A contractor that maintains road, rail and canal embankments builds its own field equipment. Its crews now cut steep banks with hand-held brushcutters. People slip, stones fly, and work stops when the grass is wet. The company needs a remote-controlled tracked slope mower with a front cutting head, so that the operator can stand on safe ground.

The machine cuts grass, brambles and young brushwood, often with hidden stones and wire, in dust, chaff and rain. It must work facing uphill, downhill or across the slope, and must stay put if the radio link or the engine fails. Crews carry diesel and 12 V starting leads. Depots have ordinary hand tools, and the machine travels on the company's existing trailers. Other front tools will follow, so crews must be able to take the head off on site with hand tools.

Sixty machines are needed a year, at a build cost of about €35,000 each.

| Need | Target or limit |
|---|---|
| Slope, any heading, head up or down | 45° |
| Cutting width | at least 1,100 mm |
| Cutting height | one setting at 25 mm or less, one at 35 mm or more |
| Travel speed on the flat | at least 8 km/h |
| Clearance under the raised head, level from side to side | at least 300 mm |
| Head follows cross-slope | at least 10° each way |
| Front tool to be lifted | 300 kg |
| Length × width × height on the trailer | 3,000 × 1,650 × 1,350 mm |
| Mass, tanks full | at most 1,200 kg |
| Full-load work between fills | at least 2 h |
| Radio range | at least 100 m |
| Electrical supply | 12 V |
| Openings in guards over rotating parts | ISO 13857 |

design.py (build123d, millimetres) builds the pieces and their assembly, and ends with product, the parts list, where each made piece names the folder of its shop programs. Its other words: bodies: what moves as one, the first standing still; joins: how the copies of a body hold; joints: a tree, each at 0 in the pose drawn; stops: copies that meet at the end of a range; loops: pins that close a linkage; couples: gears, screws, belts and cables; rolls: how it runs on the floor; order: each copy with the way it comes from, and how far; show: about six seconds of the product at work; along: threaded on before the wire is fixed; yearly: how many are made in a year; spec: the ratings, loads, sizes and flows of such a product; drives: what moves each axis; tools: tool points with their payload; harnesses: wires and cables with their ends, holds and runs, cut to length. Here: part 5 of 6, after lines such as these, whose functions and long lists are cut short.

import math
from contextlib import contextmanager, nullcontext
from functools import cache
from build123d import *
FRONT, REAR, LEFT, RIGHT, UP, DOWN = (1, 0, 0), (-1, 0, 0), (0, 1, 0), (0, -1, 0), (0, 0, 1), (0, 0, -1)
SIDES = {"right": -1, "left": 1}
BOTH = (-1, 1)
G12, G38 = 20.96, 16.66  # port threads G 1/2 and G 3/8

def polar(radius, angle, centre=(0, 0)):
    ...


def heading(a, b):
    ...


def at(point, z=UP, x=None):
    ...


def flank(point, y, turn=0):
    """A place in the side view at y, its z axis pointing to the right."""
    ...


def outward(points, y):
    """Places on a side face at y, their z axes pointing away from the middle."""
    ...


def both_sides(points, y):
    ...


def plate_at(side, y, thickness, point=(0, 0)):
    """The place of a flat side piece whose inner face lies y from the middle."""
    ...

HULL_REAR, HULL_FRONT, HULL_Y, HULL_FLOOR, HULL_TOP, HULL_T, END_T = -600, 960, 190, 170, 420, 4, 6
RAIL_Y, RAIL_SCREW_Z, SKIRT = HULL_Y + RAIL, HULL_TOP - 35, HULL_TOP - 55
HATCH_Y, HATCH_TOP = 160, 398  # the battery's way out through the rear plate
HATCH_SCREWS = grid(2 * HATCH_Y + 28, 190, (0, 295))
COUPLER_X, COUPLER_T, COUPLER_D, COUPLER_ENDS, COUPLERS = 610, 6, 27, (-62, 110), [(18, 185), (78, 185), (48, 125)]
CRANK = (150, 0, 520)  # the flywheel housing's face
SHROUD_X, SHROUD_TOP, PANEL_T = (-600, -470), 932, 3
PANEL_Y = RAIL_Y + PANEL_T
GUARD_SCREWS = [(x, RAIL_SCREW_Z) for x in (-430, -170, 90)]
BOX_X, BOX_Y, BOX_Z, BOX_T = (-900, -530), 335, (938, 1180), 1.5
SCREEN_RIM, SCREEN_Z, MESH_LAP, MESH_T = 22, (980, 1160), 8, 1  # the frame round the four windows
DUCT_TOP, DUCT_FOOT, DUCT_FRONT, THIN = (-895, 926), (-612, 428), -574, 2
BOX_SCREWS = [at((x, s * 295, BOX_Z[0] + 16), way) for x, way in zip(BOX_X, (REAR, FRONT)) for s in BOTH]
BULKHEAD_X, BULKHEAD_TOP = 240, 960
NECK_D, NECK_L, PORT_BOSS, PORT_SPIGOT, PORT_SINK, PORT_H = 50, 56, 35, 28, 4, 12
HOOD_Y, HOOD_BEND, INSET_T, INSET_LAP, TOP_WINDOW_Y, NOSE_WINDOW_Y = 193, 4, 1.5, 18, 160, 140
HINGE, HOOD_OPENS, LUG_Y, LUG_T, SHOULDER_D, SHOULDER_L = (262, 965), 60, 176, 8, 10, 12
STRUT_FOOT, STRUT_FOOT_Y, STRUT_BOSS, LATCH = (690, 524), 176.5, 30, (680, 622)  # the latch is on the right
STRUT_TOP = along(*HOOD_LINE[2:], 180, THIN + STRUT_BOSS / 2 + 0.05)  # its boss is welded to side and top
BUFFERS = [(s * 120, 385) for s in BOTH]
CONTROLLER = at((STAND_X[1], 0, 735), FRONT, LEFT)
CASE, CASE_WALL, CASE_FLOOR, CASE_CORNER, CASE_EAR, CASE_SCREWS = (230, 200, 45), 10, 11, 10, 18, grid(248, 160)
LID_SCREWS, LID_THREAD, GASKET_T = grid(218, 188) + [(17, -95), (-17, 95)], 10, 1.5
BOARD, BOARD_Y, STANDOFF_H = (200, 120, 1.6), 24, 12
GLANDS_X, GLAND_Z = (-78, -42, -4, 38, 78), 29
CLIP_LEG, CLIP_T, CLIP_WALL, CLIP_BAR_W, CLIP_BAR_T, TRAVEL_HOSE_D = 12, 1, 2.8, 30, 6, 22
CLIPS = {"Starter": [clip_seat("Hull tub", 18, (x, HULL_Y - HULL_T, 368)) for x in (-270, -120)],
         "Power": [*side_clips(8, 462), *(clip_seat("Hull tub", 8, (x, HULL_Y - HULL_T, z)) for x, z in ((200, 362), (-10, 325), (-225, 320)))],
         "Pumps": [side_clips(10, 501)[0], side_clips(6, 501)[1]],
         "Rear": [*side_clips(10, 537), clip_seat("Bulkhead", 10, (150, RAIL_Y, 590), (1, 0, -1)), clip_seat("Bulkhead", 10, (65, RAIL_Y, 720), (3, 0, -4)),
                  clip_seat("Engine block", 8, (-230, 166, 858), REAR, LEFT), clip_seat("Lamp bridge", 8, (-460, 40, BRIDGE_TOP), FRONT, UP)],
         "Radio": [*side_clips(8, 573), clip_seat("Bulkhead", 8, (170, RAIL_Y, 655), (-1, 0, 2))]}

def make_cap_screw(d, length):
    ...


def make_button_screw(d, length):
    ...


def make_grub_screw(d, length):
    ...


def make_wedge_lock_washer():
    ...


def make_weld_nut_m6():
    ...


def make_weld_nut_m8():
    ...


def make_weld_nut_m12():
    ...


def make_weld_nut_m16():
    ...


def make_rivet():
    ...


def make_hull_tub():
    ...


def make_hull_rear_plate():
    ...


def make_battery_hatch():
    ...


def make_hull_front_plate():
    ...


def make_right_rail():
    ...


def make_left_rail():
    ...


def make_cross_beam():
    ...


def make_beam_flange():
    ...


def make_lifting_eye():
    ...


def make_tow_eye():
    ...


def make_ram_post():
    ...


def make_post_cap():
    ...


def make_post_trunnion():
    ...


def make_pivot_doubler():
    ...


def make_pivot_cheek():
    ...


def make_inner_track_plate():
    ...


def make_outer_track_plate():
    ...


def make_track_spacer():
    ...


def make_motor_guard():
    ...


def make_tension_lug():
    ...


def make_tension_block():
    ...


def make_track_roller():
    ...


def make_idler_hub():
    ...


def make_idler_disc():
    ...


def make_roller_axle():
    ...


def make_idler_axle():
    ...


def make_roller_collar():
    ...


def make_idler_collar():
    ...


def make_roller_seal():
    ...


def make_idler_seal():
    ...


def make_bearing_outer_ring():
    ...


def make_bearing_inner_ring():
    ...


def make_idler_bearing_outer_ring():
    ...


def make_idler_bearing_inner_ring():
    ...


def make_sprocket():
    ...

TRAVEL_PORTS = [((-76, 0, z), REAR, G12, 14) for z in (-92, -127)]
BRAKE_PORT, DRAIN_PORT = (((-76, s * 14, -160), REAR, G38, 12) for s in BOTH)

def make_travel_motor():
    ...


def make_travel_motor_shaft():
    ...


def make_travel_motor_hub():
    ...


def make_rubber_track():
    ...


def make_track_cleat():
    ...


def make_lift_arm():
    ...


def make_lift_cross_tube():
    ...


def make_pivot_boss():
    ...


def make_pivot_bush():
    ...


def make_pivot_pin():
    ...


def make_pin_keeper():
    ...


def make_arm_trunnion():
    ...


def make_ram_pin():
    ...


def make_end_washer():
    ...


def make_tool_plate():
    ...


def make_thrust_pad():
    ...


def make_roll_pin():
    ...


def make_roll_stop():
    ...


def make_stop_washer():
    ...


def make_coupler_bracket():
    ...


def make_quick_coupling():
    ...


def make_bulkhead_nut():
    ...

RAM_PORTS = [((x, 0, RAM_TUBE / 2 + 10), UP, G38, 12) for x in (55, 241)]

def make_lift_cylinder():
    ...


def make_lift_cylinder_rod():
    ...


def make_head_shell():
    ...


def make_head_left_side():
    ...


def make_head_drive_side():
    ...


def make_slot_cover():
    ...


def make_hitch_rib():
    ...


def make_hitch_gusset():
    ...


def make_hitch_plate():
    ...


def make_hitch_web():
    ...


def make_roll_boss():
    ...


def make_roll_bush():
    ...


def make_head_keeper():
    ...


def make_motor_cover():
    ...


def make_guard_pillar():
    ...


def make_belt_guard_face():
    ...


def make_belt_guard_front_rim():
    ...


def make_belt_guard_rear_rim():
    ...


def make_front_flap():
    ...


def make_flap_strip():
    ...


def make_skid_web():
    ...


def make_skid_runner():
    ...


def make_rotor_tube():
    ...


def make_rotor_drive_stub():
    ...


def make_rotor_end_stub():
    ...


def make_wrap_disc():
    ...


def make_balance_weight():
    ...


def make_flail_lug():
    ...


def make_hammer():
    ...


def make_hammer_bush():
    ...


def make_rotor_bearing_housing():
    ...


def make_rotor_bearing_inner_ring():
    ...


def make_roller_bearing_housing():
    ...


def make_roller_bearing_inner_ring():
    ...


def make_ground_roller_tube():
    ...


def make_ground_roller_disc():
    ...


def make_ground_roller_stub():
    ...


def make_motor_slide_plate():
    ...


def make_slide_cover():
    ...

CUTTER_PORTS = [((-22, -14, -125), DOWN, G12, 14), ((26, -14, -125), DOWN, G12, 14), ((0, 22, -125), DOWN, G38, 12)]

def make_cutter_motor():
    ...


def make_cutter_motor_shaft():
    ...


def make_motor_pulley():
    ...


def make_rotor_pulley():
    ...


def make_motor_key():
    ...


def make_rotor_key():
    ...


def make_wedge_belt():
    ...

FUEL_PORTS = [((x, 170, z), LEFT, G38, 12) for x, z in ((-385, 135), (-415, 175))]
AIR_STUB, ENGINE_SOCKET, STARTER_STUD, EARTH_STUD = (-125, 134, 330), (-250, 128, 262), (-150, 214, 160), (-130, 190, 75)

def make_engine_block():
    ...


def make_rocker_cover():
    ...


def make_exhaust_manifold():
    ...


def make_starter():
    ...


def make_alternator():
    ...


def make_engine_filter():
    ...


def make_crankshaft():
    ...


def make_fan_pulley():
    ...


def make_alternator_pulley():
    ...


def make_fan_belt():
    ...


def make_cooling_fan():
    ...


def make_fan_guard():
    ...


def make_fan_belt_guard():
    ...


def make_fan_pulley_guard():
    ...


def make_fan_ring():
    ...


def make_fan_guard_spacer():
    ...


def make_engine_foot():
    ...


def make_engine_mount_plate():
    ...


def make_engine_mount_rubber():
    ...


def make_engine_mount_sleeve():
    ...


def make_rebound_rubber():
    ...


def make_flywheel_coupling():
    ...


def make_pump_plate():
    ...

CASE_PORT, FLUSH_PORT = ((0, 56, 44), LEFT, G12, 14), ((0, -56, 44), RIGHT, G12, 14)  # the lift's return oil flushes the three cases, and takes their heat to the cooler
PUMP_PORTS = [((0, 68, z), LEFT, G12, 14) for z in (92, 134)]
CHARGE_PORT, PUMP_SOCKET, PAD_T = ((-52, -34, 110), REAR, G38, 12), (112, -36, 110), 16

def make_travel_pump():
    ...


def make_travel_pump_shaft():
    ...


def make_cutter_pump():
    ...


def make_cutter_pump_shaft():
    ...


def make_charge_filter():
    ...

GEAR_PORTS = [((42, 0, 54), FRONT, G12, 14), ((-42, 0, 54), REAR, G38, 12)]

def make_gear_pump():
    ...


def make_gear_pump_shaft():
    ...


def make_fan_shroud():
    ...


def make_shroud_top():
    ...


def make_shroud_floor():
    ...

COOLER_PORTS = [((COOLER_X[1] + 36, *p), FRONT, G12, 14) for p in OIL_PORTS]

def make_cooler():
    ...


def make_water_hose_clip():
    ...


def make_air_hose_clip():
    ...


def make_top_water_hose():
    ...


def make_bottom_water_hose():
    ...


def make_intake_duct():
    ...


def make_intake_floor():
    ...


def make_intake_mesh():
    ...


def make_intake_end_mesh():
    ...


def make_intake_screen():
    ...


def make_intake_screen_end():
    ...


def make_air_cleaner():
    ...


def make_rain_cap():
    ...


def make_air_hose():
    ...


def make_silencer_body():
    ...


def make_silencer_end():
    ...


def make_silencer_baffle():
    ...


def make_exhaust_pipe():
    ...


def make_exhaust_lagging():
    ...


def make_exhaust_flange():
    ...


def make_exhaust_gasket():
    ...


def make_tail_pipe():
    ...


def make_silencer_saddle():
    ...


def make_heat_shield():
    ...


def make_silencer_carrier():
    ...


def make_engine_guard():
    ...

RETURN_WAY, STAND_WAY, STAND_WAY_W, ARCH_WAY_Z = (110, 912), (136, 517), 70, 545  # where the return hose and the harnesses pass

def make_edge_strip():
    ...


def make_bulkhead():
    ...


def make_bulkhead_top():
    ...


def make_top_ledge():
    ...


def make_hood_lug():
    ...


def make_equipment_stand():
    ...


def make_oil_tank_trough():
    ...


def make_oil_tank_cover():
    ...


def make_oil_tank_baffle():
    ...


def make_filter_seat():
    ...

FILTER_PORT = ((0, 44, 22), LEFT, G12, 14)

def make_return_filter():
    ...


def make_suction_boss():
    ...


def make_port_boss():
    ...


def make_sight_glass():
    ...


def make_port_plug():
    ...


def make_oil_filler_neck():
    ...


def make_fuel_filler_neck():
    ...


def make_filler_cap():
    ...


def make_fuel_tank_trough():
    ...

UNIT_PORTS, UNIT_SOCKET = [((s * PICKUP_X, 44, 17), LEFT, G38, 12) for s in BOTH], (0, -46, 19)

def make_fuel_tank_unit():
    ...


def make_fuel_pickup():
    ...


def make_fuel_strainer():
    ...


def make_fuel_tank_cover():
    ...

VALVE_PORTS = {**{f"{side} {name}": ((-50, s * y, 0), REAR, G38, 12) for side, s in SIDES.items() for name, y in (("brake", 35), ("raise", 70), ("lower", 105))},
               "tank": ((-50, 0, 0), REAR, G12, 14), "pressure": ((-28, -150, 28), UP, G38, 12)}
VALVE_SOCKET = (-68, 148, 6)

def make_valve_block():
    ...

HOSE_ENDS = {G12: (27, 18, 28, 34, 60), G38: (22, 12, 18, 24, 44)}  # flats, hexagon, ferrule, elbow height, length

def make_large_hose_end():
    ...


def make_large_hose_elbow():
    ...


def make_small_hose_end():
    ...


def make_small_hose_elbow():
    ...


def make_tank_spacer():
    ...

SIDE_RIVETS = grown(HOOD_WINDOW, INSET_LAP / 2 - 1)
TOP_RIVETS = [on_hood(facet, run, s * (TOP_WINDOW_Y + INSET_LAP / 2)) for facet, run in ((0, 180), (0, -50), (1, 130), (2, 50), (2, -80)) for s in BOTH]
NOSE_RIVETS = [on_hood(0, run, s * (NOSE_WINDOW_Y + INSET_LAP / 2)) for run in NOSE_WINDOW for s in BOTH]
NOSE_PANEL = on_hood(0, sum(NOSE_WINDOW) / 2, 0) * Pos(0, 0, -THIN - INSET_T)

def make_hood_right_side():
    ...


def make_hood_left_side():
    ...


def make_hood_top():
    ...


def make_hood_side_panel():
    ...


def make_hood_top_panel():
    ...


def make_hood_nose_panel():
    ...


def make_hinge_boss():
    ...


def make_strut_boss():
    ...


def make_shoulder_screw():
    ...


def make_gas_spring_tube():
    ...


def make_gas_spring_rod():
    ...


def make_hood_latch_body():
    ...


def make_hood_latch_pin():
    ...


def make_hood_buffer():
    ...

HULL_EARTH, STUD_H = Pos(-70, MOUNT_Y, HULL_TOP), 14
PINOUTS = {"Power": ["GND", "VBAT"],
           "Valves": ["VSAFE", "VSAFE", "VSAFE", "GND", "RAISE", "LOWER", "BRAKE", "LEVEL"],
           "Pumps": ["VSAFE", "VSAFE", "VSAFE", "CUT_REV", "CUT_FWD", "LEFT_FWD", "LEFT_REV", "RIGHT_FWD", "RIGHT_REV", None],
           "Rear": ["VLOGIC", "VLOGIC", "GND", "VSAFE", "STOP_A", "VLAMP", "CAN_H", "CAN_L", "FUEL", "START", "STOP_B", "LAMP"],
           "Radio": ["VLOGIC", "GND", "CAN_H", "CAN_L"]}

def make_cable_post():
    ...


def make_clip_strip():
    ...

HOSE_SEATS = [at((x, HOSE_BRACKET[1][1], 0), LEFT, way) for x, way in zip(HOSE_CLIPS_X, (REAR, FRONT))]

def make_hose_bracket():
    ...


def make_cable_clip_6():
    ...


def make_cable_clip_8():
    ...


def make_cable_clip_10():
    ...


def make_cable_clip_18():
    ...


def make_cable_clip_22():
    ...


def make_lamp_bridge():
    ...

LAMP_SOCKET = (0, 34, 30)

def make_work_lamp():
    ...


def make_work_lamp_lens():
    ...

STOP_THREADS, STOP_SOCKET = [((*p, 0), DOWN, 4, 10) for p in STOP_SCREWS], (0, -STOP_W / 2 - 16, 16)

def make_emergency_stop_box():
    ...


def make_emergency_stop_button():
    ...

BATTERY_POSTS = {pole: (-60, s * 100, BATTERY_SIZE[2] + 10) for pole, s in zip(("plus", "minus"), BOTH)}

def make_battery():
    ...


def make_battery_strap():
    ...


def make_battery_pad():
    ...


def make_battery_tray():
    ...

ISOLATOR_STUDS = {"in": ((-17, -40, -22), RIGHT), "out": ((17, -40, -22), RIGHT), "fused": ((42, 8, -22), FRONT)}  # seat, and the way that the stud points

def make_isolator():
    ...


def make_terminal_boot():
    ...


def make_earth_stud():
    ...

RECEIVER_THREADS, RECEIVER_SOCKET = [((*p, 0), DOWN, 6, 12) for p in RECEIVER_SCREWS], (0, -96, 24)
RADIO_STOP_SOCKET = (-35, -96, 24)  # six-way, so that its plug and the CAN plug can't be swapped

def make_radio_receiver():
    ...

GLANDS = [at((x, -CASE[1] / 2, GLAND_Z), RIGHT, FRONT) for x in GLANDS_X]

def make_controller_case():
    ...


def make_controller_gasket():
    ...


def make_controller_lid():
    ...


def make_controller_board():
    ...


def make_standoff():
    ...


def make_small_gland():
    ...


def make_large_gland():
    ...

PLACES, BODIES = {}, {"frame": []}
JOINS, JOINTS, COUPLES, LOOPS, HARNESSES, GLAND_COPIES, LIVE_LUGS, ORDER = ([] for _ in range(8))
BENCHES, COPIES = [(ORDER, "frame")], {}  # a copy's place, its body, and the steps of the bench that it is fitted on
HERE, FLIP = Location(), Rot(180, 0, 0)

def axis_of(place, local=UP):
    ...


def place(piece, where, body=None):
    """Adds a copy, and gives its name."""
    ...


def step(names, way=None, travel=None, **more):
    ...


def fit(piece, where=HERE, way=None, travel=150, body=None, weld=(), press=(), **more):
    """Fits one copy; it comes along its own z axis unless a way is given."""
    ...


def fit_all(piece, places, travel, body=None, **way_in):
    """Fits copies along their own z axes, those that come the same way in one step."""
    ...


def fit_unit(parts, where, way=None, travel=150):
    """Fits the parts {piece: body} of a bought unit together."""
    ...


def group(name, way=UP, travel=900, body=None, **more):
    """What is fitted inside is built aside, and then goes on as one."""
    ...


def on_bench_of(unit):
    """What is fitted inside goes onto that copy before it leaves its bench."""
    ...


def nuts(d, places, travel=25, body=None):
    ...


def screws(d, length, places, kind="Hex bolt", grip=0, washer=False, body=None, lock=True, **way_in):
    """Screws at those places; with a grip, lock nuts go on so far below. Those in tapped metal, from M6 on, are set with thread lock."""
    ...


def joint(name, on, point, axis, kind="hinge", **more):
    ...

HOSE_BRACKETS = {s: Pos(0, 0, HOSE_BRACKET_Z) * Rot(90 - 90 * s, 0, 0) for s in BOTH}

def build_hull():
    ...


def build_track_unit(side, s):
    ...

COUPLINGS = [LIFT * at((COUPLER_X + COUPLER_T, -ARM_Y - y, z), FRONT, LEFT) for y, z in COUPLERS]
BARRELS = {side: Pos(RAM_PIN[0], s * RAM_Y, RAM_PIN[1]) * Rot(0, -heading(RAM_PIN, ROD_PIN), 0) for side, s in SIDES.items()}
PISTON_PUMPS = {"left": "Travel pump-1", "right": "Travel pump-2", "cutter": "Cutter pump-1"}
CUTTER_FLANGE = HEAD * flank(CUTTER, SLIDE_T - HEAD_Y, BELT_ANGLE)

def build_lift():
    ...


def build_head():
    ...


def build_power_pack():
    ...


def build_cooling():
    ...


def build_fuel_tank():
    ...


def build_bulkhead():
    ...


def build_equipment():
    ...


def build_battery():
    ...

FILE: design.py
def build_covers():
    for lug in LIVE_LUGS:
        seat = at(lug["at"], lug["row"], lug["out"])
        _, y, z = (seat * Pos(0, 0, STUD_H + 1)).position
        by_hatch = {"path": [axis_of(seat, (0, 0, STUD_H + 1)), [0, -y, HATCH_TOP - 24 - z], [-400, 0, 0]]} if z < HULL_TOP else {}
        fit("Terminal boot", seat, press=[lug["on"]], **by_hatch)
    tail = at((HULL_REAR - END_T, 0, 0), REAR, RIGHT)
    fit("Battery hatch", tail)
    screws(6, 12, [tail * Pos(*p, PANEL_T) for p in HATCH_SCREWS])
    squeezed = 0.8 * GASKET_T
    fit("Controller gasket", CONTROLLER * Pos(0, 0, CASE[2]))
    fit("Controller lid", CONTROLLER * Pos(0, 0, CASE[2] + squeezed))
    screws(4, 12, [CONTROLLER * Pos(*p, CASE[2] + squeezed + PANEL_T) for p in LID_SCREWS], "Cap screw")
    for s in BOTH:  # their upper corners tuck in behind the guards of the fan belt
        fit("Engine guard", plate_at(s, RAIL_Y, PANEL_T), path=[[0, 0, -72], [0, s * 25, 0], [-1100, 0, 0]])
    screws(8, 12, both_sides(GUARD_SCREWS, PANEL_Y))
    with group("intake box", UP, 300):
        screen = fit("Intake screen")
        for s, x in zip(BOTH, BOX_X):
            fit("Intake mesh", at((x - s * BOX_T, 0, 0), (-s, 0, 0), (0, -s, 0)), DOWN, 250, weld=[screen])
        for s in BOTH:
            end = fit("Intake screen end", plate_at(s, BOX_Y - BOX_T, BOX_T, (sum(BOX_X) / 2, 0)), (0, s, 0), weld=[screen])
            fit("Intake end mesh", plate_at(s, BOX_Y - BOX_T - MESH_T, MESH_T, (sum(BOX_X) / 2, 0)), DOWN, 250, weld=[end])
    screws(6, 12, BOX_SCREWS, "Button screw")
    fit_all("Hood buffer", [at((HULL_FRONT + END_T, *p), FRONT) for p in BUFFERS], 20)
    foot, tip = (flank(p, SHOULDER_L / 2 - LUG_Y, heading(STRUT_FOOT, STRUT_TOP)) for p in (STRUT_FOOT, STRUT_TOP))
    with group("hood", UP, 700, "hood"):
        top = fit("Hood top")
        sides = [fit(f"Hood {side} side", plate_at(s, HOOD_Y, THIN), (0, s, 0), weld=[top]) for side, s in SIDES.items()]
        latch = outward([LATCH], -HOOD_Y - THIN)[0]
        fit("Weld nut M12", latch, weld=sides[:1])
        for piece, (x, z), k in (("Hinge boss", HINGE, 0), ("Hinge boss", HINGE, 1), ("Strut boss", STRUT_TOP, 0)):
            fit(piece, at((x, BOTH[k] * HOOD_Y, z), (0, -BOTH[k], 0)), weld=[sides[k]] + [top] * (piece == "Strut boss"))
        fit("Hood side panel", plate_at(-1, HOOD_Y - INSET_T, INSET_T), LEFT)
        step([place("Gas spring tube", foot, "gas spring"), place("Gas spring rod", tip, "gas spring rod")], REAR, 300)
        fit("Shoulder screw", flank(STRUT_TOP, -LUG_Y) * FLIP, path=[[0, 30, 0], [-300, 0, 0]])
        fit("Hood side panel", plate_at(1, HOOD_Y - INSET_T, INSET_T), RIGHT)
        fit("Hood top panel")
        fit("Hood nose panel", NOSE_PANEL, REAR)
        fit_all("Rivet", both_sides(SIDE_RIVETS, HOOD_Y + THIN) + [p * Pos(0, 0, INSET_T) for p in TOP_RIVETS] + NOSE_RIVETS, 20)
    fit_all("Shoulder screw", both_sides([HINGE], LUG_Y + LUG_T), 30)
    fit_unit({"Hood latch body": "hood", "Hood latch pin": "hood latch"}, latch * Pos(0, 0, 10), travel=40)
    fit("Shoulder screw", flank(STRUT_FOOT, -STRUT_FOOT_Y) * FLIP, path=[[0, 30, 0], [-100, 0, 0], [0, -600, 0]])  # fitted with the hood open and the spring at full length
    joint("hood", "frame", (HINGE[0], 0, HINGE[1]), RIGHT, range=[0, HOOD_OPENS], after={"hood latch": 8}, holds_by=["Gas spring rod-1", "Gas spring tube-1"])
    joint("hood latch", "hood", latch.position, RIGHT, "slide", range=[0, 8])
    joint("gas spring", "frame", foot.position, RIGHT)
    joint("gas spring rod", "gas spring", foot.position, axis_of(foot, FRONT), "slide")
    LOOPS.append({"between": ["gas spring rod", "hood"], "at": list(tip.position), "axis": RIGHT})


# ---------------------------------------------------------------- hoses and harnesses

SPIRAL = "black compact four-spiral rubber hose DN{}, ISO 18752, 350 bar, least bend radius {}"
BRAIDED, LOW = "black wire-braided rubber hose DN{}, EN 857 2SC", "black textile-braided rubber hose DN{}"
WORKING, HEAD_LINE, PILOT, LEAK = (SPIRAL.format(12, 90), TRAVEL_HOSE_D), (SPIRAL.format(16, 100), 24), (BRAIDED.format(6) + ", least bend radius 50", 13), (BRAIDED.format(10), 18)  # kind, outside
FUEL, DRAIN, RETURN, COOLING = (LOW.format(5), 11), (LOW.format(8), 13), (LOW.format(12), 18), (LOW.format(16), 23)
HOSE_LENGTHS = {"right travel A": (580, 510), "right travel B": (685, 555), "right brake": 895, "right drain": 860, "right lower": 365, "right raise": 420,
                "left travel A": (440, 555), "left travel B": (455, 510), "left brake": 885, "left drain": 880, "left lower": 365, "left raise": 420,
                "cutter A": 900, "cutter B": 920, "cutter drain": 815, "head A": 1010, "head B": 1060, "head drain": 870,
                "charge 1": 152, "charge 2": 139, "charge 3": 160, "case flush": 380, "suction": 210, "valve feed": 430,
                "cooler feed": 1185, "cooler return": 770, "fuel feed": 875, "fuel return": 980}


def clip_hold(host, size, seat):
    """Screws a cushioned clip to its host; on thin sheet the screw comes from behind and takes a lock nut."""
    leg = seat * Pos(size / 2 + CLIP_LEG, 0)
    with on_bench_of(f"{host}-1"):
        clip = fit(f"Cable clip {size}", seat, travel=20)
        if wall := {"Bulkhead": PANEL_T, "Lamp bridge": PANEL_T, "Hull tub": HULL_T}.get(host):
            screws(6, 16, [leg * Pos(0, 0, -wall) * FLIP], "Button screw", lock=False)
            nuts(6, [leg * Pos(0, 0, 2 * CLIP_T)], size + 8)
        else:
            screws(6, 8, [leg * Pos(0, 0, 2 * CLIP_T)], "Button screw")
    return {"by": clip, "at": list((seat * Pos(0, 0, size / 2 + CLIP_WALL)).position), "along": axis_of(seat, LEFT)}


def port(unit, thread, elbow=None, **way_in):
    """Screws a hose end into a unit's port, an elbow if its way is given; gives it, and where the hose leaves it. With a way in, it is fitted on the machine."""
    mouth, way, d, _ = thread
    *_, rise, length = HOSE_ENDS[d]
    seat = COPIES[unit][0] * at(mouth, way)
    seat = at(seat.position, axis_of(seat), elbow)
    with nullcontext() if way_in else on_bench_of(unit):
        fitting = fit(f"{'Large' if d == G12 else 'Small'} hose {'elbow' if elbow else 'end'}", seat, travel=12, **way_in)
    return fitting, seat * (at((length, 0, rise), FRONT) if elbow else Pos(0, 0, length))


def hose(name, sort, start, via, end, clip=None, onward=(), cover=None):
    ends = {key: {"on": fitting, "by": "fitting", "at": list(tip.position), "out": axis_of(tip)} for key, (fitting, tip) in (("a", start), ("b", end))}
    length = HOSE_LENGTHS[name]
    run = ["a", length[0], *via, "clip", length[1], *onward, "b"] if clip else ["a", length, *via, "b"]
    HARNESSES.append({"name": name + " hose", "ends": ends, "holds": {"clip": clip} if clip else {}, "runs": [{"via": run, "cover": cover} if cover else run],
                      "cables": [{"kind": sort[0], "d": sort[1], "from": "a", "to": "b"}]})


def lay_hoses():
    valve, cutter = "Valve block-1", "Cutter motor-1"
    tank = lambda k, elbow=None: port(f"Port boss-{k}", ((0, 0, PORT_H), UP, G38, 0), elbow)
    arches = {"right": ([(410, 190, 668), (340, 305, 672), (272, 340, 560)], [(455, 195, 690), (350, 325, 705), (240, 340, 565)]),
              "left": ([(256, 215, 626), (240, 338, 520)], [(286, 215, 630), (274, 340, 530)])}
    drains = {"right": [(270, 235, 645), (268, 285, 550)], "left": [(318, 215, 672), (305, 275, 610), (285, 285, 530)]}
    to_motor = [(275, 345, 295), (400, 348, 243), (550, 346, 210)], [(310, 330, 310), (410, 320, 252), (550, 312, 212)]
    for k, (side, s) in enumerate(SIDES.items(), 1):
        mirrored = lambda points: [(x, s * y, z) for x, y, z in points]
        pump, motor, ram = f"Travel pump-{3 - k}", f"Travel motor-{k}", f"Lift cylinder-{k}"
        for line, pump_port, arch, (seat, motor_port, onward) in zip("AB", PUMP_PORTS, arches[side], list(zip(HOSE_SEATS, TRAVEL_PORTS, to_motor))[::s]):
            clip = clip_hold("Hose bracket", TRAVEL_HOSE_D, HOSE_BRACKETS[s] * seat)
            hose(f"{side} travel {line}", WORKING, port(pump, pump_port, (0, s, 0)), mirrored(arch), port(motor, motor_port), clip, mirrored(onward))
        brake_z, drain_z = (240 + s * 16 * n for n in (1, -1))
        hose(f"{side} drain", DRAIN, tank(k, (0, s, 0)), mirrored([*drains[side], (275, 285, 420), (330, 295, 290), (500, 285, drain_z)]), port(motor, DRAIN_PORT), cover="sleeve")
        hose(f"{side} brake", PILOT, port(valve, VALVE_PORTS[f"{side} brake"]), mirrored([(470, 66, 410), (392, 160, 436), (385, 262, 425), (385, 292, 330), (510, 285, brake_z)]), port(motor, BRAKE_PORT))
        hose(f"{side} lower", PILOT, port(valve, VALVE_PORTS[f"{side} lower"]), mirrored([(562, 108, 404), (492, 158, 436), (482, 222, 486)]), port(ram, RAM_PORTS[0], axis_of(BARRELS[side], (3, -s, 0))))
        hose(f"{side} raise", PILOT, port(valve, VALVE_PORTS[f"{side} raise"]), mirrored([(550, 80, 398), (462, 130, 418), (457, 209, 476)]), port(ram, RAM_PORTS[1], axis_of(BARRELS[side], (-2, -s, 0))))
    behind = [(f"Quick coupling-{k}", p * Pos(0, 0, COUPLER_ENDS[0]) * FLIP) for k, p in enumerate(COUPLINGS, 1)]
    ahead = [(f"Quick coupling-{k}", p * Pos(0, 0, COUPLER_ENDS[1])) for k, p in enumerate(COUPLINGS, 1)]
    hose("cutter A", WORKING, port("Cutter pump-1", PUMP_PORTS[0], (-1, -2, 0)), [(495, -195, 675), (505, -320, 725), (640, -362, 685), (800, -325, 560)], behind[1], cover="sleeve")
    hose("cutter B", WORKING, port("Cutter pump-1", PUMP_PORTS[1], (-2, -3, 0)), [(500, -192, 622), (500, -345, 615), (645, -385, 575), (805, -305, 510)], behind[0], cover="sleeve")
    hose("cutter drain", DRAIN, tank(3, (1, -1, 0)), [(382, -195, 630), (440, -275, 612), (560, -340, 590), (800, -295, 475)], behind[2])
    forward, upward = axis_of(CUTTER_FLANGE, (*polar(1, -105), 0)), axis_of(CUTTER_FLANGE, FRONT)
    hose("head A", HEAD_LINE, ahead[1], [(1320, -230, 470), (1490, -145, 410), (1590, -265, 375), (1460, -425, 392)], port(cutter, CUTTER_PORTS[0], forward), cover="spiral")
    hose("head B", HEAD_LINE, ahead[0], [(1320, -170, 440), (1490, -105, 400), (1590, -215, 460), (1480, -380, 490)], port(cutter, CUTTER_PORTS[1], forward), cover="spiral")
    hose("head drain", LEAK, ahead[2], [(1300, -250, 425), (1375, -245, 500), (1220, -380, 628), (1100, -470, 530)], port(cutter, CUTTER_PORTS[2], upward), cover="spiral")
    for k, (pump, elbow) in enumerate(zip(PISTON_PUMPS, ((1, 0, 2), (1, 0, 2), (-1, 0, 1))), 1):
        hose(f"charge {k}", RETURN, tank(3 + k), [], port(PISTON_PUMPS[pump], CHARGE_PORT, elbow))
    hose("case flush", RETURN, port(valve, VALVE_PORTS["tank"]), [(450, 0, 418)], port("Travel pump-1", FLUSH_PORT, FRONT))
    hose("suction", RETURN, port("Suction boss-1", ((0, 0, PORT_H), UP, G12, 0), FRONT), [(630, 90, 658)], port("Gear pump-1", GEAR_PORTS[0], UP))
    hose("valve feed", PILOT, port("Gear pump-1", GEAR_PORTS[1], (-1, 0, 3)), [(620, -88, 622), (540, -130, 570), (572, -152, 478)], port(valve, VALVE_PORTS["pressure"], REAR))
    from_the_left = [[22, 0, 0], [0, 300, 0]]
    hose("cooler feed", COOLING, port("Cutter pump-1", CASE_PORT, (-3, 2, 0)), [(400, 120, 595), (320, 146, 560), (225, 140, 440), (130, 142, 345), (-100, 142, 322), (-280, 138, 335), (-385, 125, 395)],
         port("Cooler-1", COOLER_PORTS[1], (0, -1, -2), path=from_the_left))
    hose("cooler return", COOLING, port("Cooler-1", COOLER_PORTS[0], path=from_the_left), [(-200, 215, 862), (60, 185, 880), (BULKHEAD_X, *RETURN_WAY)], port("Return filter-1", FILTER_PORT))
    for name, tank_port, engine_port, z in zip(("fuel feed", "fuel return"), UNIT_PORTS[::-1], FUEL_PORTS, (400, 380)):
        x = CRANK[0] + engine_port[0][0]
        hose(name, FUEL, port("Fuel tank unit-1", tank_port), [(260, 75, 368), (150, 118, z - 30), (0, 135, z - 10), (x + 60, 142, z), (x, 175, 480)], port("Engine block-1", engine_port, DOWN))


def plug(unit, pins, mouth, out, row):
    where = COPIES[unit][0]
    return {"on": unit, "by": f"Deutsch {pins}", "at": list((where * Pos(mouth)).position), "out": axis_of(where, out), "row": axis_of(where, row)}


def ring_terminal(unit, stud, axis, out, lift=0, live=False):
    """A lug on a unit's stud, so far above its seat; a live one gets a boot."""
    where = COPIES[unit][0]
    lug = {"on": unit, "by": "ring M8", "at": list((where * Pos(Vector(axis) * lift + stud)).position), "out": out, "row": axis_of(where, axis)}
    LIVE_LUGS.extend([lug] * live)
    return lug


def harness(name, ends, runs, cores=(), breakouts={}, links=(), **more):
    """A loom from the controller's socket of that name, through its gland and its clips; cores are (far pin, amps) in the socket's order, and links are wires between its far ends."""
    holds = {key: {"at": point, "along": way} for key, (point, way) in breakouts.items()}
    for k, (host, size, seat) in enumerate(CLIPS.get(name, ()), 1):
        holds[f"clip {k}"] = clip_hold(host, size, seat)
    if name in PINOUTS:
        k = list(PINOUTS).index(name)
        mouth = CONTROLLER * Pos(GLANDS_X[k], BOARD_Y - BOARD[1] / 2, CASE_FLOOR + STANDOFF_H + BOARD[2] + 6)
        ends["board"] = {"board": "Controller board-1", "ref": f"J{k + 1}", "at": list(mouth.position), "out": DOWN, "fitted_in_place": True}
        holds["gland"] = {"by": GLAND_COPIES[k], "at": list((CONTROLLER * GLANDS[k] * Pos(0, 0, 20)).position), "along": DOWN}
        runs = [["board", 92 if name in ("Power", "Radio") else 75, "gland"], *runs]
    colours = iter(("white", "green", "yellow", "blue", "violet", "grey", "orange", "brown"))
    size = lambda net: "AWG12" if name == "Power" else "0.5 mm2" if net.startswith(("VLOGIC", "STOP")) else "1 mm2"  # by the fuse before it
    wires = [[net, f"board.{pin}", end, f"{size(net)} {'black' if net == 'GND' else 'red' if net[0] == 'V' else next(colours)}", amps]
             for pin, (net, (end, amps)) in enumerate(zip(PINOUTS.get(name, ()), cores), 1) if end]
    HARNESSES.append({"name": name, "ends": ends, "holds": holds, "runs": runs, "wires": [*wires, *links], **more})


def lay_harnesses():
    braided = lambda *via: {"via": list(via), "cover": "braid"}
    isolator = lambda stud, out: ring_terminal("Isolator-1", *ISOLATOR_STUDS[stud], out, live=True)
    post = lambda pole, out, lift=0: ring_terminal("Battery-1", BATTERY_POSTS[pole], UP, out, lift, pole == "plus")
    earth = lambda out, lift=0: ring_terminal("Engine block-1", EARTH_STUD, LEFT, out, lift)
    harness("Battery lead", {"plus": post("plus", LEFT), "isolator": isolator("in", RIGHT)}, [["isolator", 290, [-505, 30, 390], "plus"]],
            wires=[["BATTERY", "plus.1", "isolator.1", "25 mm2 flex red", 55]])
    harness("Starter", {"isolator": isolator("out", FRONT), "minus": post("minus", FRONT), "starter": ring_terminal("Starter-1", STARTER_STUD, LEFT, (-0.28, 0, -0.96), live=True), "earth": earth((-0.6, 0, -0.8))},
            [["isolator", 90, "rear"], ["minus", 265, [-450, 105, 386], "rear"], ["rear", 52, "clip 1", 152, "clip 2", 165, [-55, 170, 405], "front"], ["front", 205, "starter"], ["front", 125, "earth"]],
            breakouts={"rear": ([-320, 170, 368], FRONT), "front": ([-35, 178, 480], UP)},
            wires=[["STARTER", "isolator.1", "starter.1", "25 mm2 flex red", 55], ["GND", "minus.1", "earth.1", "25 mm2 flex black", 55]])
    harness("Earth strap", {"engine": earth((0.28, 0, -0.96), 4), "hull": ring_terminal("Earth stud-1", (0, 0, 8), UP, FRONT)}, [["engine", 235, [30, 212, 465], "hull"]],
            wires=[["GND", "engine.1", "hull.1", "25 mm2 flex black", 55]])
    harness("Power", {"fuse": isolator("fused", RIGHT), "minus": post("minus", (0.6, 0.8, 0), 4)},
            [braided("gland", 440, [790, -30, 480], [785, 110, 462], [748, 152, 462], "clip 1", 264, "clip 2", 255, "clip 3", 225, "clip 4", 218, "clip 5", 95, "fork"),
             ["fork", 160, [-365, 100, 312], "fuse"], ["fork", 315, [-400, 133, 338], [-490, 142, 345], [-515, 160, 365], "minus"]], [("minus.1", 13), ("fuse.1", 13)], {"fork": ([-310, 165, 305], REAR)})
    harness("Valves", {"valves": plug("Valve block-1", 6, VALVE_SOCKET, REAR, LEFT), "level": plug("Fuel tank unit-1", 2, UNIT_SOCKET, RIGHT, FRONT)},
            [braided("gland", 325, [775, 20, 505], [748, 112, 485], "fork"), ["fork", 125, [612, 145, 425], "valves"], braided("fork", 310, [600, 140, 440], [600, 125, 372], [612, 50, 366], "level")],
            [*((f"valves.{pin}", 1.2) for pin in (1, 2, 3)), ("level.1", 0.1), *((f"valves.{pin}", 1.2) for pin in (4, 5, 6)), ("level.2", 0.1)], {"fork": ([660, 132, 470], REAR)})
    harness("Pumps", {key: {**plug(unit, 3, PUMP_SOCKET, FRONT, UP), "keyed": "by the length of its branch"} for key, unit in PISTON_PUMPS.items()},
            [braided("gland", 300, [778, 60, 515], [748, 138, 502], "clip 1", 37, "first", 165, "second", 67, "clip 2", 175, "left"), ["first", 65, "cutter"], ["second", 68, "right"]],
            [(end, 1) for end in ("left.1", "right.1", "cutter.1", "cutter.3", "cutter.2", "left.2", "left.3", "right.2", "right.3")], {"first": ([645, 174, 501], REAR), "second": ([485, 174, 501], REAR)})
    harness("Rear", {"engine": plug("Engine block-1", 6, ENGINE_SOCKET, FRONT, LEFT), "lamp": plug("Work lamp-1", 2, LAMP_SOCKET, LEFT, FRONT), "stop": plug("Emergency stop box-1", 4, STOP_SOCKET, RIGHT, FRONT),
                     "receiver": plug("Radio receiver-1", 6, RADIO_STOP_SOCKET, RIGHT, FRONT)},
            [braided("gland", 240, [776, 85, 545], [748, 142, 538], "clip 1", 264, "clip 2", 320, [BULKHEAD_X, 174, 545], "clip 3", 66, "tee", 98, "clip 4", 90, "branch", 275, "clip 5", 335, [-350, 140, 935], "clip 6"),
             braided("tee", 105, "receiver"), ["branch", 135, "engine"], braided("clip 6", 110, "lamp"), braided("clip 6", 110, "stop")],
            [("receiver.1", 0.1), ("receiver.4", 0.1), ("engine.6", 0.1), ("engine.1", 1), ("stop.2", 0.1), ("lamp.1", 4.6), (None, 0), (None, 0), ("engine.2", 0.8), ("engine.3", 0.2), ("stop.4", 0.1), ("lamp.2", 4.6)],
            {"tee": ([110, 236, 640], [-0.5, 0, 0.9]), "branch": ([10, 215, 775], [-0.8, -0.4, 0.45])},
            links=[["RADIO_STOP_A", "receiver.2", "stop.1", "0.5 mm2 orange", 0.1], ["RADIO_STOP_B", "receiver.5", "stop.3", "0.5 mm2 brown", 0.1]],
            cables=[{"kind": "1x2x0.5 twisted-pair CAN cable", "d": 4, "from": "board", "to": "engine", "cores": [["CAN_H", "7", "4", "yellow", 0.1], ["CAN_L", "8", "5", "green", 0.1]]}])
    harness("Radio", {"receiver": plug("Radio receiver-1", 4, RECEIVER_SOCKET, RIGHT, FRONT)},
            [["gland", 200, [772, 110, 560], [745, 155, 568], "clip 1", 264, "clip 2", 320, [BULKHEAD_X, 176, 582], "clip 3", 92, "receiver"]],
            cables=[{"kind": "2x2x0.5 twisted-pair CAN cable", "d": 7, "from": "board", "to": "receiver",
                     "cores": [[net, str(pin), str(pin), colour, 0.3] for pin, (net, colour) in enumerate(zip(PINOUTS["Radio"], ("red", "black", "yellow", "green")), 1)]}])
    for laid in HARNESSES:  # all go in before the covers
        laid["after"] = ORDER[-1]["put"][0]


with group("hull"):
    build_hull()
    build_fuel_tank()
build_power_pack()
build_cooling()
build_bulkhead()
build_equipment()
build_battery()
build_lift()
for side, s in SIDES.items():
    build_track_unit(side, s)
build_head()
lay_hoses()
lay_harnesses()
build_covers()

if __name__ == "__main__":
    assembly = Compound(children=[
        *[p * make_hull_tub() for p in PLACES["Hull tub"]],  # Hull tub
        *[p * make_hull_rear_plate() for p in PLACES["Hull rear plate"]],  # Hull rear plate
        *[p * make_hull_front_plate() for p in PLACES["Hull front plate"]],  # Hull front plate
        *[p * make_cable_post() for p in PLACES["Cable post"]],  # Cable post
        *[p * make_cross_beam() for p in PLACES["Cross beam"]],  # Cross beam
        *[p * make_beam_flange() for p in PLACES["Beam flange"]],  # Beam flange
        *[p * make_right_rail() for p in PLACES["Right rail"]],  # Right rail
        *[p * make_ram_post() for p in PLACES["Ram post"]],  # Ram post
        *[p * make_post_trunnion() for p in PLACES["Post trunnion"]],  # Post trunnion
        *[p * make_hose_bracket() for p in PLACES["Hose bracket"]],  # Hose bracket
        *[p * make_post_cap() for p in PLACES["Post cap"]],  # Post cap
        *[p * make_lifting_eye() for p in PLACES["Lifting eye"]],  # Lifting eye
        *[p * make_tow_eye() for p in PLACES["Tow eye"]],  # Tow eye
        *[p * make_pivot_doubler() for p in PLACES["Pivot doubler"]],  # Pivot doubler
        *[p * make_pivot_cheek() for p in PLACES["Pivot cheek"]],  # Pivot cheek
        *[p * make_left_rail() for p in PLACES["Left rail"]],  # Left rail
        *[p * make_earth_stud() for p in PLACES["Earth stud"]],  # Earth stud
        *[p * make_fuel_tank_cover() for p in PLACES["Fuel tank cover"]],  # Fuel tank cover
        *[p * make_filter_seat() for p in PLACES["Filter seat"]],  # Filter seat
        *[p * make_fuel_tank_trough() for p in PLACES["Fuel tank trough"]],  # Fuel tank trough
        *[p * make_fuel_filler_neck() for p in PLACES["Fuel filler neck"]],  # Fuel filler neck
        *[p * make_filler_cap() for p in PLACES["Filler cap"]],  # Filler cap
        *[p * make_fuel_strainer() for p in PLACES["Fuel strainer"]],  # Fuel strainer
        *[p * make_fuel_pickup() for p in PLACES["Fuel pickup"]],  # Fuel pickup
        *[p * make_fuel_tank_unit() for p in PLACES["Fuel tank unit"]],  # Fuel tank unit
        *[p * make_engine_mount_rubber() for p in PLACES["Engine mount rubber"]],  # Engine mount rubber
        *[p * make_engine_mount_sleeve() for p in PLACES["Engine mount sleeve"]],  # Engine mount sleeve
        *[p * make_engine_mount_plate() for p in PLACES["Engine mount plate"]],  # Engine mount plate
        *[p * make_engine_block() for p in PLACES["Engine block"]],  # Engine block
        *[p * make_rocker_cover() for p in PLACES["Rocker cover"]],  # Rocker cover
        *[p * make_exhaust_manifold() for p in PLACES["Exhaust manifold"]],  # Exhaust manifold
        *[p * make_starter() for p in PLACES["Starter"]],  # Starter
        *[p * make_alternator() for p in PLACES["Alternator"]],  # Alternator
        *[p * make_engine_filter() for p in PLACES["Engine filter"]],  # Engine filter
        *[p * make_crankshaft() for p in PLACES["Crankshaft"]],  # Crankshaft
        *[p * make_fan_pulley() for p in PLACES["Fan pulley"]],  # Fan pulley
        *[p * make_alternator_pulley() for p in PLACES["Alternator pulley"]],  # Alternator pulley
        *[p * make_fan_belt() for p in PLACES["Fan belt"]],  # Fan belt
        *[p * make_cooling_fan() for p in PLACES["Cooling fan"]],  # Cooling fan
        *[p * make_engine_foot() for p in PLACES["Engine foot"]],  # Engine foot
        *[p * make_flywheel_coupling() for p in PLACES["Flywheel coupling"]],  # Flywheel coupling
        *[p * make_pump_plate() for p in PLACES["Pump plate"]],  # Pump plate
        *[p * make_travel_pump() for p in PLACES["Travel pump"]],  # Travel pump
        *[p * make_travel_pump_shaft() for p in PLACES["Travel pump shaft"]],  # Travel pump shaft
        *[p * make_cutter_pump() for p in PLACES["Cutter pump"]],  # Cutter pump
        *[p * make_cutter_pump_shaft() for p in PLACES["Cutter pump shaft"]],  # Cutter pump shaft
        *[p * make_gear_pump() for p in PLACES["Gear pump"]],  # Gear pump
        *[p * make_gear_pump_shaft() for p in PLACES["Gear pump shaft"]],  # Gear pump shaft
        *[p * make_charge_filter() for p in PLACES["Charge filter"]],  # Charge filter
        *[p * make_port_plug() for p in PLACES["Port plug"]],  # Port plug
        *[p * make_silencer_body() for p in PLACES["Silencer body"]],  # Silencer body
        *[p * make_silencer_baffle() for p in PLACES["Silencer baffle"]],  # Silencer baffle
        *[p * make_silencer_saddle() for p in PLACES["Silencer saddle"]],  # Silencer saddle
        *[p * make_weld_nut_m8() for p in PLACES["Weld nut M8"]],  # Weld nut M8
        *[p * make_silencer_end() for p in PLACES["Silencer end"]],  # Silencer end
        *[p * make_tail_pipe() for p in PLACES["Tail pipe"]],  # Tail pipe
        *[p * make_exhaust_pipe() for p in PLACES["Exhaust pipe"]],  # Exhaust pipe
        *[p * make_exhaust_flange() for p in PLACES["Exhaust flange"]],  # Exhaust flange
        *[p * make_heat_shield() for p in PLACES["Heat shield"]],  # Heat shield
        *[p * make_exhaust_lagging() for p in PLACES["Exhaust lagging"]],  # Exhaust lagging
        *[p * make_silencer_carrier() for p in PLACES["Silencer carrier"]],  # Silencer carrier
        *[p * make_wedge_lock_washer() for p in PLACES["Wedge-lock washer"]],  # Wedge-lock washer
        *[p * make_exhaust_gasket() for p in PLACES["Exhaust gasket"]],  # Exhaust gasket
        *[p * make_rebound_rubber() for p in PLACES["Rebound rubber"]],  # Rebound rubber
        *[p * make_fan_shroud() for p in PLACES["Fan shroud"]],  # Fan shroud
        *[p * make_shroud_top() for p in PLACES["Shroud top"]],  # Shroud top
        *[p * make_shroud_floor() for p in PLACES["Shroud floor"]],  # Shroud floor
        *[p * make_fan_ring() for p in PLACES["Fan ring"]],  # Fan ring
        *[p * make_weld_nut_m6() for p in PLACES["Weld nut M6"]],  # Weld nut M6
        *[p * make_cooler() for p in PLACES["Cooler"]],  # Cooler
        *[p * make_fan_guard() for p in PLACES["Fan guard"]],  # Fan guard
        *[p * make_fan_guard_spacer() for p in PLACES["Fan guard spacer"]],  # Fan guard spacer
        *[p * make_fan_belt_guard() for p in PLACES["Fan belt guard"]],  # Fan belt guard
        *[p * make_fan_pulley_guard() for p in PLACES["Fan pulley guard"]],  # Fan pulley guard
        *[p * make_top_water_hose() for p in PLACES["Top water hose"]],  # Top water hose
        *[p * make_water_hose_clip() for p in PLACES["Water hose clip"]],  # Water hose clip
        *[p * make_bottom_water_hose() for p in PLACES["Bottom water hose"]],  # Bottom water hose
        *[p * make_lamp_bridge() for p in PLACES["Lamp bridge"]],  # Lamp bridge
        *[p * make_work_lamp() for p in PLACES["Work lamp"]],  # Work lamp
        *[p * make_work_lamp_lens() for p in PLACES["Work lamp lens"]],  # Work lamp lens
        *[p * make_emergency_stop_box() for p in PLACES["Emergency stop box"]],  # Emergency stop box
        *[p * make_emergency_stop_button() for p in PLACES["Emergency stop button"]],  # Emergency stop button
        *[p * make_intake_duct() for p in PLACES["Intake duct"]],  # Intake duct
        *[p * make_intake_floor() for p in PLACES["Intake floor"]],  # Intake floor
        *[p * make_bulkhead() for p in PLACES["Bulkhead"]],  # Bulkhead
        *[p * make_top_ledge() for p in PLACES["Top ledge"]],  # Top ledge
        *[p * make_hood_lug() for p in PLACES["Hood lug"]],  # Hood lug
        *[p * make_edge_strip() for p in PLACES["Edge strip"]],  # Edge strip
        *[p * make_radio_receiver() for p in PLACES["Radio receiver"]],  # Radio receiver
        *[p * make_bulkhead_top() for p in PLACES["Bulkhead top"]],  # Bulkhead top

        *[p * make_air_cleaner() for p in PLACES["Air cleaner"]],  # Air cleaner
        *[p * make_rain_cap() for p in PLACES["Rain cap"]],  # Rain cap
        *[p * make_air_hose() for p in PLACES["Air hose"]],  # Air hose
        *[p * make_air_hose_clip() for p in PLACES["Air hose clip"]],  # Air hose clip
        *[p * make_equipment_stand() for p in PLACES["Equipment stand"]],  # Equipment stand
        *[p * make_clip_strip() for p in PLACES["Clip strip"]],  # Clip strip
        *[p * make_valve_block() for p in PLACES["Valve block"]],  # Valve block
        *[p * make_controller_case() for p in PLACES["Controller case"]],  # Controller case
        *[p * make_small_gland() for p in PLACES["Small gland"]],  # Small gland
        *[p * make_large_gland() for p in PLACES["Large gland"]],  # Large gland
        *[p * make_standoff() for p in PLACES["Standoff"]],  # Standoff
        *[p * make_controller_board() for p in PLACES["Controller board"]],  # Controller board
        *[p * make_oil_tank_trough() for p in PLACES["Oil tank trough"]],  # Oil tank trough
        *[p * make_oil_tank_baffle() for p in PLACES["Oil tank baffle"]],  # Oil tank baffle
        *[p * make_oil_tank_cover() for p in PLACES["Oil tank cover"]],  # Oil tank cover
        *[p * make_port_boss() for p in PLACES["Port boss"]],  # Port boss
        *[p * make_suction_boss() for p in PLACES["Suction boss"]],  # Suction boss
        *[p * make_oil_filler_neck() for p in PLACES["Oil filler neck"]],  # Oil filler neck
        *[p * make_sight_glass() for p in PLACES["Sight glass"]],  # Sight glass
        *[p * make_return_filter() for p in PLACES["Return filter"]],  # Return filter
        *[p * make_tank_spacer() for p in PLACES["Tank spacer"]],  # Tank spacer
        *[p * make_isolator() for p in PLACES["Isolator"]],  # Isolator
        *[p * make_battery_tray() for p in PLACES["Battery tray"]],  # Battery tray
        *[p * make_battery() for p in PLACES["Battery"]],  # Battery
        *[p * make_battery_strap() for p in PLACES["Battery strap"]],  # Battery strap
        *[p * make_battery_pad() for p in PLACES["Battery pad"]],  # Battery pad
        *[p * make_lift_cross_tube() for p in PLACES["Lift cross tube"]],  # Lift cross tube
        *[p * make_lift_arm() for p in PLACES["Lift arm"]],  # Lift arm
        *[p * make_tool_plate() for p in PLACES["Tool plate"]],  # Tool plate
        *[p * make_roll_pin() for p in PLACES["Roll pin"]],  # Roll pin
        *[p * make_roll_stop() for p in PLACES["Roll stop"]],  # Roll stop
        *[p * make_thrust_pad() for p in PLACES["Thrust pad"]],  # Thrust pad
        *[p * make_arm_trunnion() for p in PLACES["Arm trunnion"]],  # Arm trunnion
        *[p * make_coupler_bracket() for p in PLACES["Coupler bracket"]],  # Coupler bracket
        *[p * make_pivot_boss() for p in PLACES["Pivot boss"]],  # Pivot boss
        *[p * make_pivot_bush() for p in PLACES["Pivot bush"]],  # Pivot bush
        *[p * make_quick_coupling() for p in PLACES["Quick coupling"]],  # Quick coupling
        *[p * make_bulkhead_nut() for p in PLACES["Bulkhead nut"]],  # Bulkhead nut
        *[p * make_pivot_pin() for p in PLACES["Pivot pin"]],  # Pivot pin
        *[p * make_pin_keeper() for p in PLACES["Pin keeper"]],  # Pin keeper
        *[p * make_ram_pin() for p in PLACES["Ram pin"]],  # Ram pin
        *[p * make_lift_cylinder() for p in PLACES["Lift cylinder"]],  # Lift cylinder
        *[p * make_lift_cylinder_rod() for p in PLACES["Lift cylinder rod"]],  # Lift cylinder rod
        *[p * make_end_washer() for p in PLACES["End washer"]],  # End washer
        *[p * make_inner_track_plate() for p in PLACES["Inner track plate"]],  # Inner track plate
        *[p * make_weld_nut_m16() for p in PLACES["Weld nut M16"]],  # Weld nut M16
        *[p * make_track_spacer() for p in PLACES["Track spacer"]],  # Track spacer
        *[p * make_outer_track_plate() for p in PLACES["Outer track plate"]],  # Outer track plate
        *[p * make_tension_lug() for p in PLACES["Tension lug"]],  # Tension lug
        *[p * make_motor_guard() for p in PLACES["Motor guard"]],  # Motor guard
        *[p * make_idler_hub() for p in PLACES["Idler hub"]],  # Idler hub
        *[p * make_idler_disc() for p in PLACES["Idler disc"]],  # Idler disc
        *[p * make_idler_axle() for p in PLACES["Idler axle"]],  # Idler axle
        *[p * make_idler_bearing_outer_ring() for p in PLACES["Idler bearing outer ring"]],  # Idler bearing outer ring
        *[p * make_idler_bearing_inner_ring() for p in PLACES["Idler bearing inner ring"]],  # Idler bearing inner ring
        *[p * make_idler_seal() for p in PLACES["Idler seal"]],  # Idler seal
        *[p * make_idler_collar() for p in PLACES["Idler collar"]],  # Idler collar
        *[p * make_track_roller() for p in PLACES["Track roller"]],  # Track roller
        *[p * make_roller_axle() for p in PLACES["Roller axle"]],  # Roller axle
        *[p * make_bearing_outer_ring() for p in PLACES["Bearing outer ring"]],  # Bearing outer ring
        *[p * make_bearing_inner_ring() for p in PLACES["Bearing inner ring"]],  # Bearing inner ring
        *[p * make_roller_seal() for p in PLACES["Roller seal"]],  # Roller seal
        *[p * make_roller_collar() for p in PLACES["Roller collar"]],  # Roller collar
        *[p * make_tension_block() for p in PLACES["Tension block"]],  # Tension block
        *[p * make_travel_motor() for p in PLACES["Travel motor"]],  # Travel motor
        *[p * make_travel_motor_shaft() for p in PLACES["Travel motor shaft"]],  # Travel motor shaft
        *[p * make_travel_motor_hub() for p in PLACES["Travel motor hub"]],  # Travel motor hub
        *[p * make_sprocket() for p in PLACES["Sprocket"]],  # Sprocket
        *[p * make_rubber_track() for p in PLACES["Rubber track"]],  # Rubber track
        *[p * make_track_cleat() for p in PLACES["Track cleat"]],  # Track cleat
        *[p * make_head_shell() for p in PLACES["Head shell"]],  # Head shell
        *[p * make_head_drive_side() for p in PLACES["Head drive side"]],  # Head drive side
        *[p * make_head_left_side() for p in PLACES["Head left side"]],  # Head left side
        *[p * make_weld_nut_m12() for p in PLACES["Weld nut M12"]],  # Weld nut M12
        *[p * make_roll_boss() for p in PLACES["Roll boss"]],  # Roll boss
        *[p * make_hitch_plate() for p in PLACES["Hitch plate"]],  # Hitch plate
        *[p * make_hitch_web() for p in PLACES["Hitch web"]],  # Hitch web
        *[p * make_hitch_rib() for p in PLACES["Hitch rib"]],  # Hitch rib
        *[p * make_hitch_gusset() for p in PLACES["Hitch gusset"]],  # Hitch gusset
        *[p * make_motor_cover() for p in PLACES["Motor cover"]],  # Motor cover
        *[p * make_tension_lug() for p in PLACES["Belt tension lug"]],  # Belt tension lug
        *[p * make_guard_pillar() for p in PLACES["Guard pillar"]],  # Guard pillar
        *[p * make_roll_bush() for p in PLACES["Roll bush"]],  # Roll bush
        *[p * make_rotor_tube() for p in PLACES["Rotor tube"]],  # Rotor tube
        *[p * make_rotor_drive_stub() for p in PLACES["Rotor drive stub"]],  # Rotor drive stub
        *[p * make_wrap_disc() for p in PLACES["Wrap disc"]],  # Wrap disc
        *[p * make_rotor_end_stub() for p in PLACES["Rotor end stub"]],  # Rotor end stub
        *[p * make_flail_lug() for p in PLACES["Flail lug"]],  # Flail lug
        *[p * make_balance_weight() for p in PLACES["Balance weight"]],  # Balance weight
        *[p * make_hammer() for p in PLACES["Hammer"]],  # Hammer
        *[p * make_hammer_bush() for p in PLACES["Hammer bush"]],  # Hammer bush
        *[p * make_slot_cover() for p in PLACES["Slot cover"]],  # Slot cover
        *[p * make_rotor_bearing_housing() for p in PLACES["Rotor bearing housing"]],  # Rotor bearing housing
        *[p * make_rotor_bearing_inner_ring() for p in PLACES["Rotor bearing inner ring"]],  # Rotor bearing inner ring
        *[p * make_ground_roller_tube() for p in PLACES["Ground roller tube"]],  # Ground roller tube
        *[p * make_ground_roller_stub() for p in PLACES["Ground roller stub"]],  # Ground roller stub
        *[p * make_ground_roller_disc() for p in PLACES["Ground roller disc"]],  # Ground roller disc
        *[p * make_skid_web() for p in PLACES["Skid web"]],  # Skid web
        *[p * make_skid_runner() for p in PLACES["Skid runner"]],  # Skid runner
        *[p * make_roller_bearing_housing() for p in PLACES["Roller bearing housing"]],  # Roller bearing housing
        *[p * make_roller_bearing_inner_ring() for p in PLACES["Roller bearing inner ring"]],  # Roller bearing inner ring
        *[p * make_motor_slide_plate() for p in PLACES["Motor slide plate"]],  # Motor slide plate
        *[p * make_slide_cover() for p in PLACES["Slide cover"]],  # Slide cover
        *[p * make_cutter_motor() for p in PLACES["Cutter motor"]],  # Cutter motor
        *[p * make_cutter_motor_shaft() for p in PLACES["Cutter motor shaft"]],  # Cutter motor shaft
        *[p * make_motor_key() for p in PLACES["Motor key"]],  # Motor key
        *[p * make_motor_pulley() for p in PLACES["Motor pulley"]],  # Motor pulley
        *[p * make_rotor_key() for p in PLACES["Rotor key"]],  # Rotor key
        *[p * make_rotor_pulley() for p in PLACES["Rotor pulley"]],  # Rotor pulley
        *[p * make_wedge_belt() for p in PLACES["Wedge belt"]],  # Wedge belt
        *[p * make_belt_guard_face() for p in PLACES["Belt guard face"]],  # Belt guard face
        *[p * make_belt_guard_front_rim() for p in PLACES["Belt guard front rim"]],  # Belt guard front rim
        *[p * make_belt_guard_rear_rim() for p in PLACES["Belt guard rear rim"]],  # Belt guard rear rim
        *[p * make_front_flap() for p in PLACES["Front flap"]],  # Front flap
        *[p * make_flap_strip() for p in PLACES["Flap strip"]],  # Flap strip
        *[p * make_head_keeper() for p in PLACES["Head keeper"]],  # Head keeper
        *[p * make_stop_washer() for p in PLACES["Stop washer"]],  # Stop washer
        *[p * make_cable_clip_22() for p in PLACES["Cable clip 22"]],  # Cable clip 22
        *[p * make_large_hose_elbow() for p in PLACES["Large hose elbow"]],  # Large hose elbow
        *[p * make_large_hose_end() for p in PLACES["Large hose end"]],  # Large hose end
        *[p * make_small_hose_elbow() for p in PLACES["Small hose elbow"]],  # Small hose elbow
        *[p * make_small_hose_end() for p in PLACES["Small hose end"]],  # Small hose end
        *[p * make_cable_clip_18() for p in PLACES["Cable clip 18"]],  # Cable clip 18
        *[p * make_cable_clip_8() for p in PLACES["Cable clip 8"]],  # Cable clip 8
        *[p * make_cable_clip_10() for p in PLACES["Cable clip 10"]],  # Cable clip 10
        *[p * make_cable_clip_6() for p in PLACES["Cable clip 6"]],  # Cable clip 6
        *[p * make_terminal_boot() for p in PLACES["Terminal boot"]],  # Terminal boot
        *[p * make_battery_hatch() for p in PLACES["Battery hatch"]],  # Battery hatch
        *[p * make_controller_gasket() for p in PLACES["Controller gasket"]],  # Controller gasket
        *[p * make_controller_lid() for p in PLACES["Controller lid"]],  # Controller lid
        *[p * make_engine_guard() for p in PLACES["Engine guard"]],  # Engine guard
        *[p * make_intake_screen() for p in PLACES["Intake screen"]],  # Intake screen
        *[p * make_intake_mesh() for p in PLACES["Intake mesh"]],  # Intake mesh
        *[p * make_intake_screen_end() for p in PLACES["Intake screen end"]],  # Intake screen end
        *[p * make_intake_end_mesh() for p in PLACES["Intake end mesh"]],  # Intake end mesh
        *[p * make_hood_buffer() for p in PLACES["Hood buffer"]],  # Hood buffer
        *[p * make_hood_top() for p in PLACES["Hood top"]],  # Hood top
        *[p * make_hood_right_side() for p in PLACES["Hood right side"]],  # Hood right side
        *[p * make_hood_left_side() for p in PLACES["Hood left side"]],  # Hood left side
        *[p * make_hinge_boss() for p in PLACES["Hinge boss"]],  # Hinge boss
        *[p * make_strut_boss() for p in PLACES["Strut boss"]],  # Strut boss
        *[p * make_hood_side_panel() for p in PLACES["Hood side panel"]],  # Hood side panel
        *[p * make_gas_spring_tube() for p in PLACES["Gas spring tube"]],  # Gas spring tube
        *[p * make_gas_spring_rod() for p in PLACES["Gas spring rod"]],  # Gas spring rod
        *[p * make_shoulder_screw() for p in PLACES["Shoulder screw"]],  # Shoulder screw
        *[p * make_hood_top_panel() for p in PLACES["Hood top panel"]],  # Hood top panel
        *[p * make_hood_nose_panel() for p in PLACES["Hood nose panel"]],  # Hood nose panel
        *[p * make_rivet() for p in PLACES["Rivet"]],  # Rivet
        *[p * make_hood_latch_body() for p in PLACES["Hood latch body"]],  # Hood latch body
        *[p * make_hood_latch_pin() for p in PLACES["Hood latch pin"]],  # Hood latch pin
        *[p * make_button_screw(6, 8) for p in PLACES["Button screw M6x8, thread lock"]],  # Button screw M6x8, thread lock
        *[p * make_button_screw(6, 10) for p in PLACES["Button screw M6x10, thread lock"]],  # Button screw M6x10, thread lock
        *[p * make_button_screw(6, 12) for p in PLACES["Button screw M6x12, thread lock"]],  # Button screw M6x12, thread lock
        *[p * make_button_screw(6, 16) for p in PLACES["Button screw M6x16"]],  # Button screw M6x16
        *[p * make_button_screw(6, 20) for p in PLACES["Button screw M6x20, thread lock"]],  # Button screw M6x20, thread lock
        *[p * make_button_screw(8, 16) for p in PLACES["Button screw M8x16, thread lock"]],  # Button screw M8x16, thread lock
        *[p * make_button_screw(8, 25) for p in PLACES["Button screw M8x25"]],  # Button screw M8x25
        *[p * make_cap_screw(3, 6) for p in PLACES["Cap screw M3x6"]],  # Cap screw M3x6
        *[p * make_cap_screw(4, 10) for p in PLACES["Cap screw M4x10"]],  # Cap screw M4x10
        *[p * make_cap_screw(4, 12) for p in PLACES["Cap screw M4x12"]],  # Cap screw M4x12
        *[p * make_cap_screw(8, 25) for p in PLACES["Cap screw M8x25, thread lock"]],  # Cap screw M8x25, thread lock
        *[p * make_cap_screw(10, 25) for p in PLACES["Cap screw M10x25, thread lock"]],  # Cap screw M10x25, thread lock
        *[p * make_cap_screw(12, 30) for p in PLACES["Cap screw M12x30, thread lock"]],  # Cap screw M12x30, thread lock
        *[p * make_cap_screw(12, 45) for p in PLACES["Cap screw M12x45"]],  # Cap screw M12x45
        *[p * make_grub_screw(6, 5) for p in PLACES["Grub screw M6x5, thread lock"]],  # Grub screw M6x5, thread lock
        *[p * make_grub_screw(8, 6) for p in PLACES["Grub screw M8x6, thread lock"]],  # Grub screw M8x6, thread lock
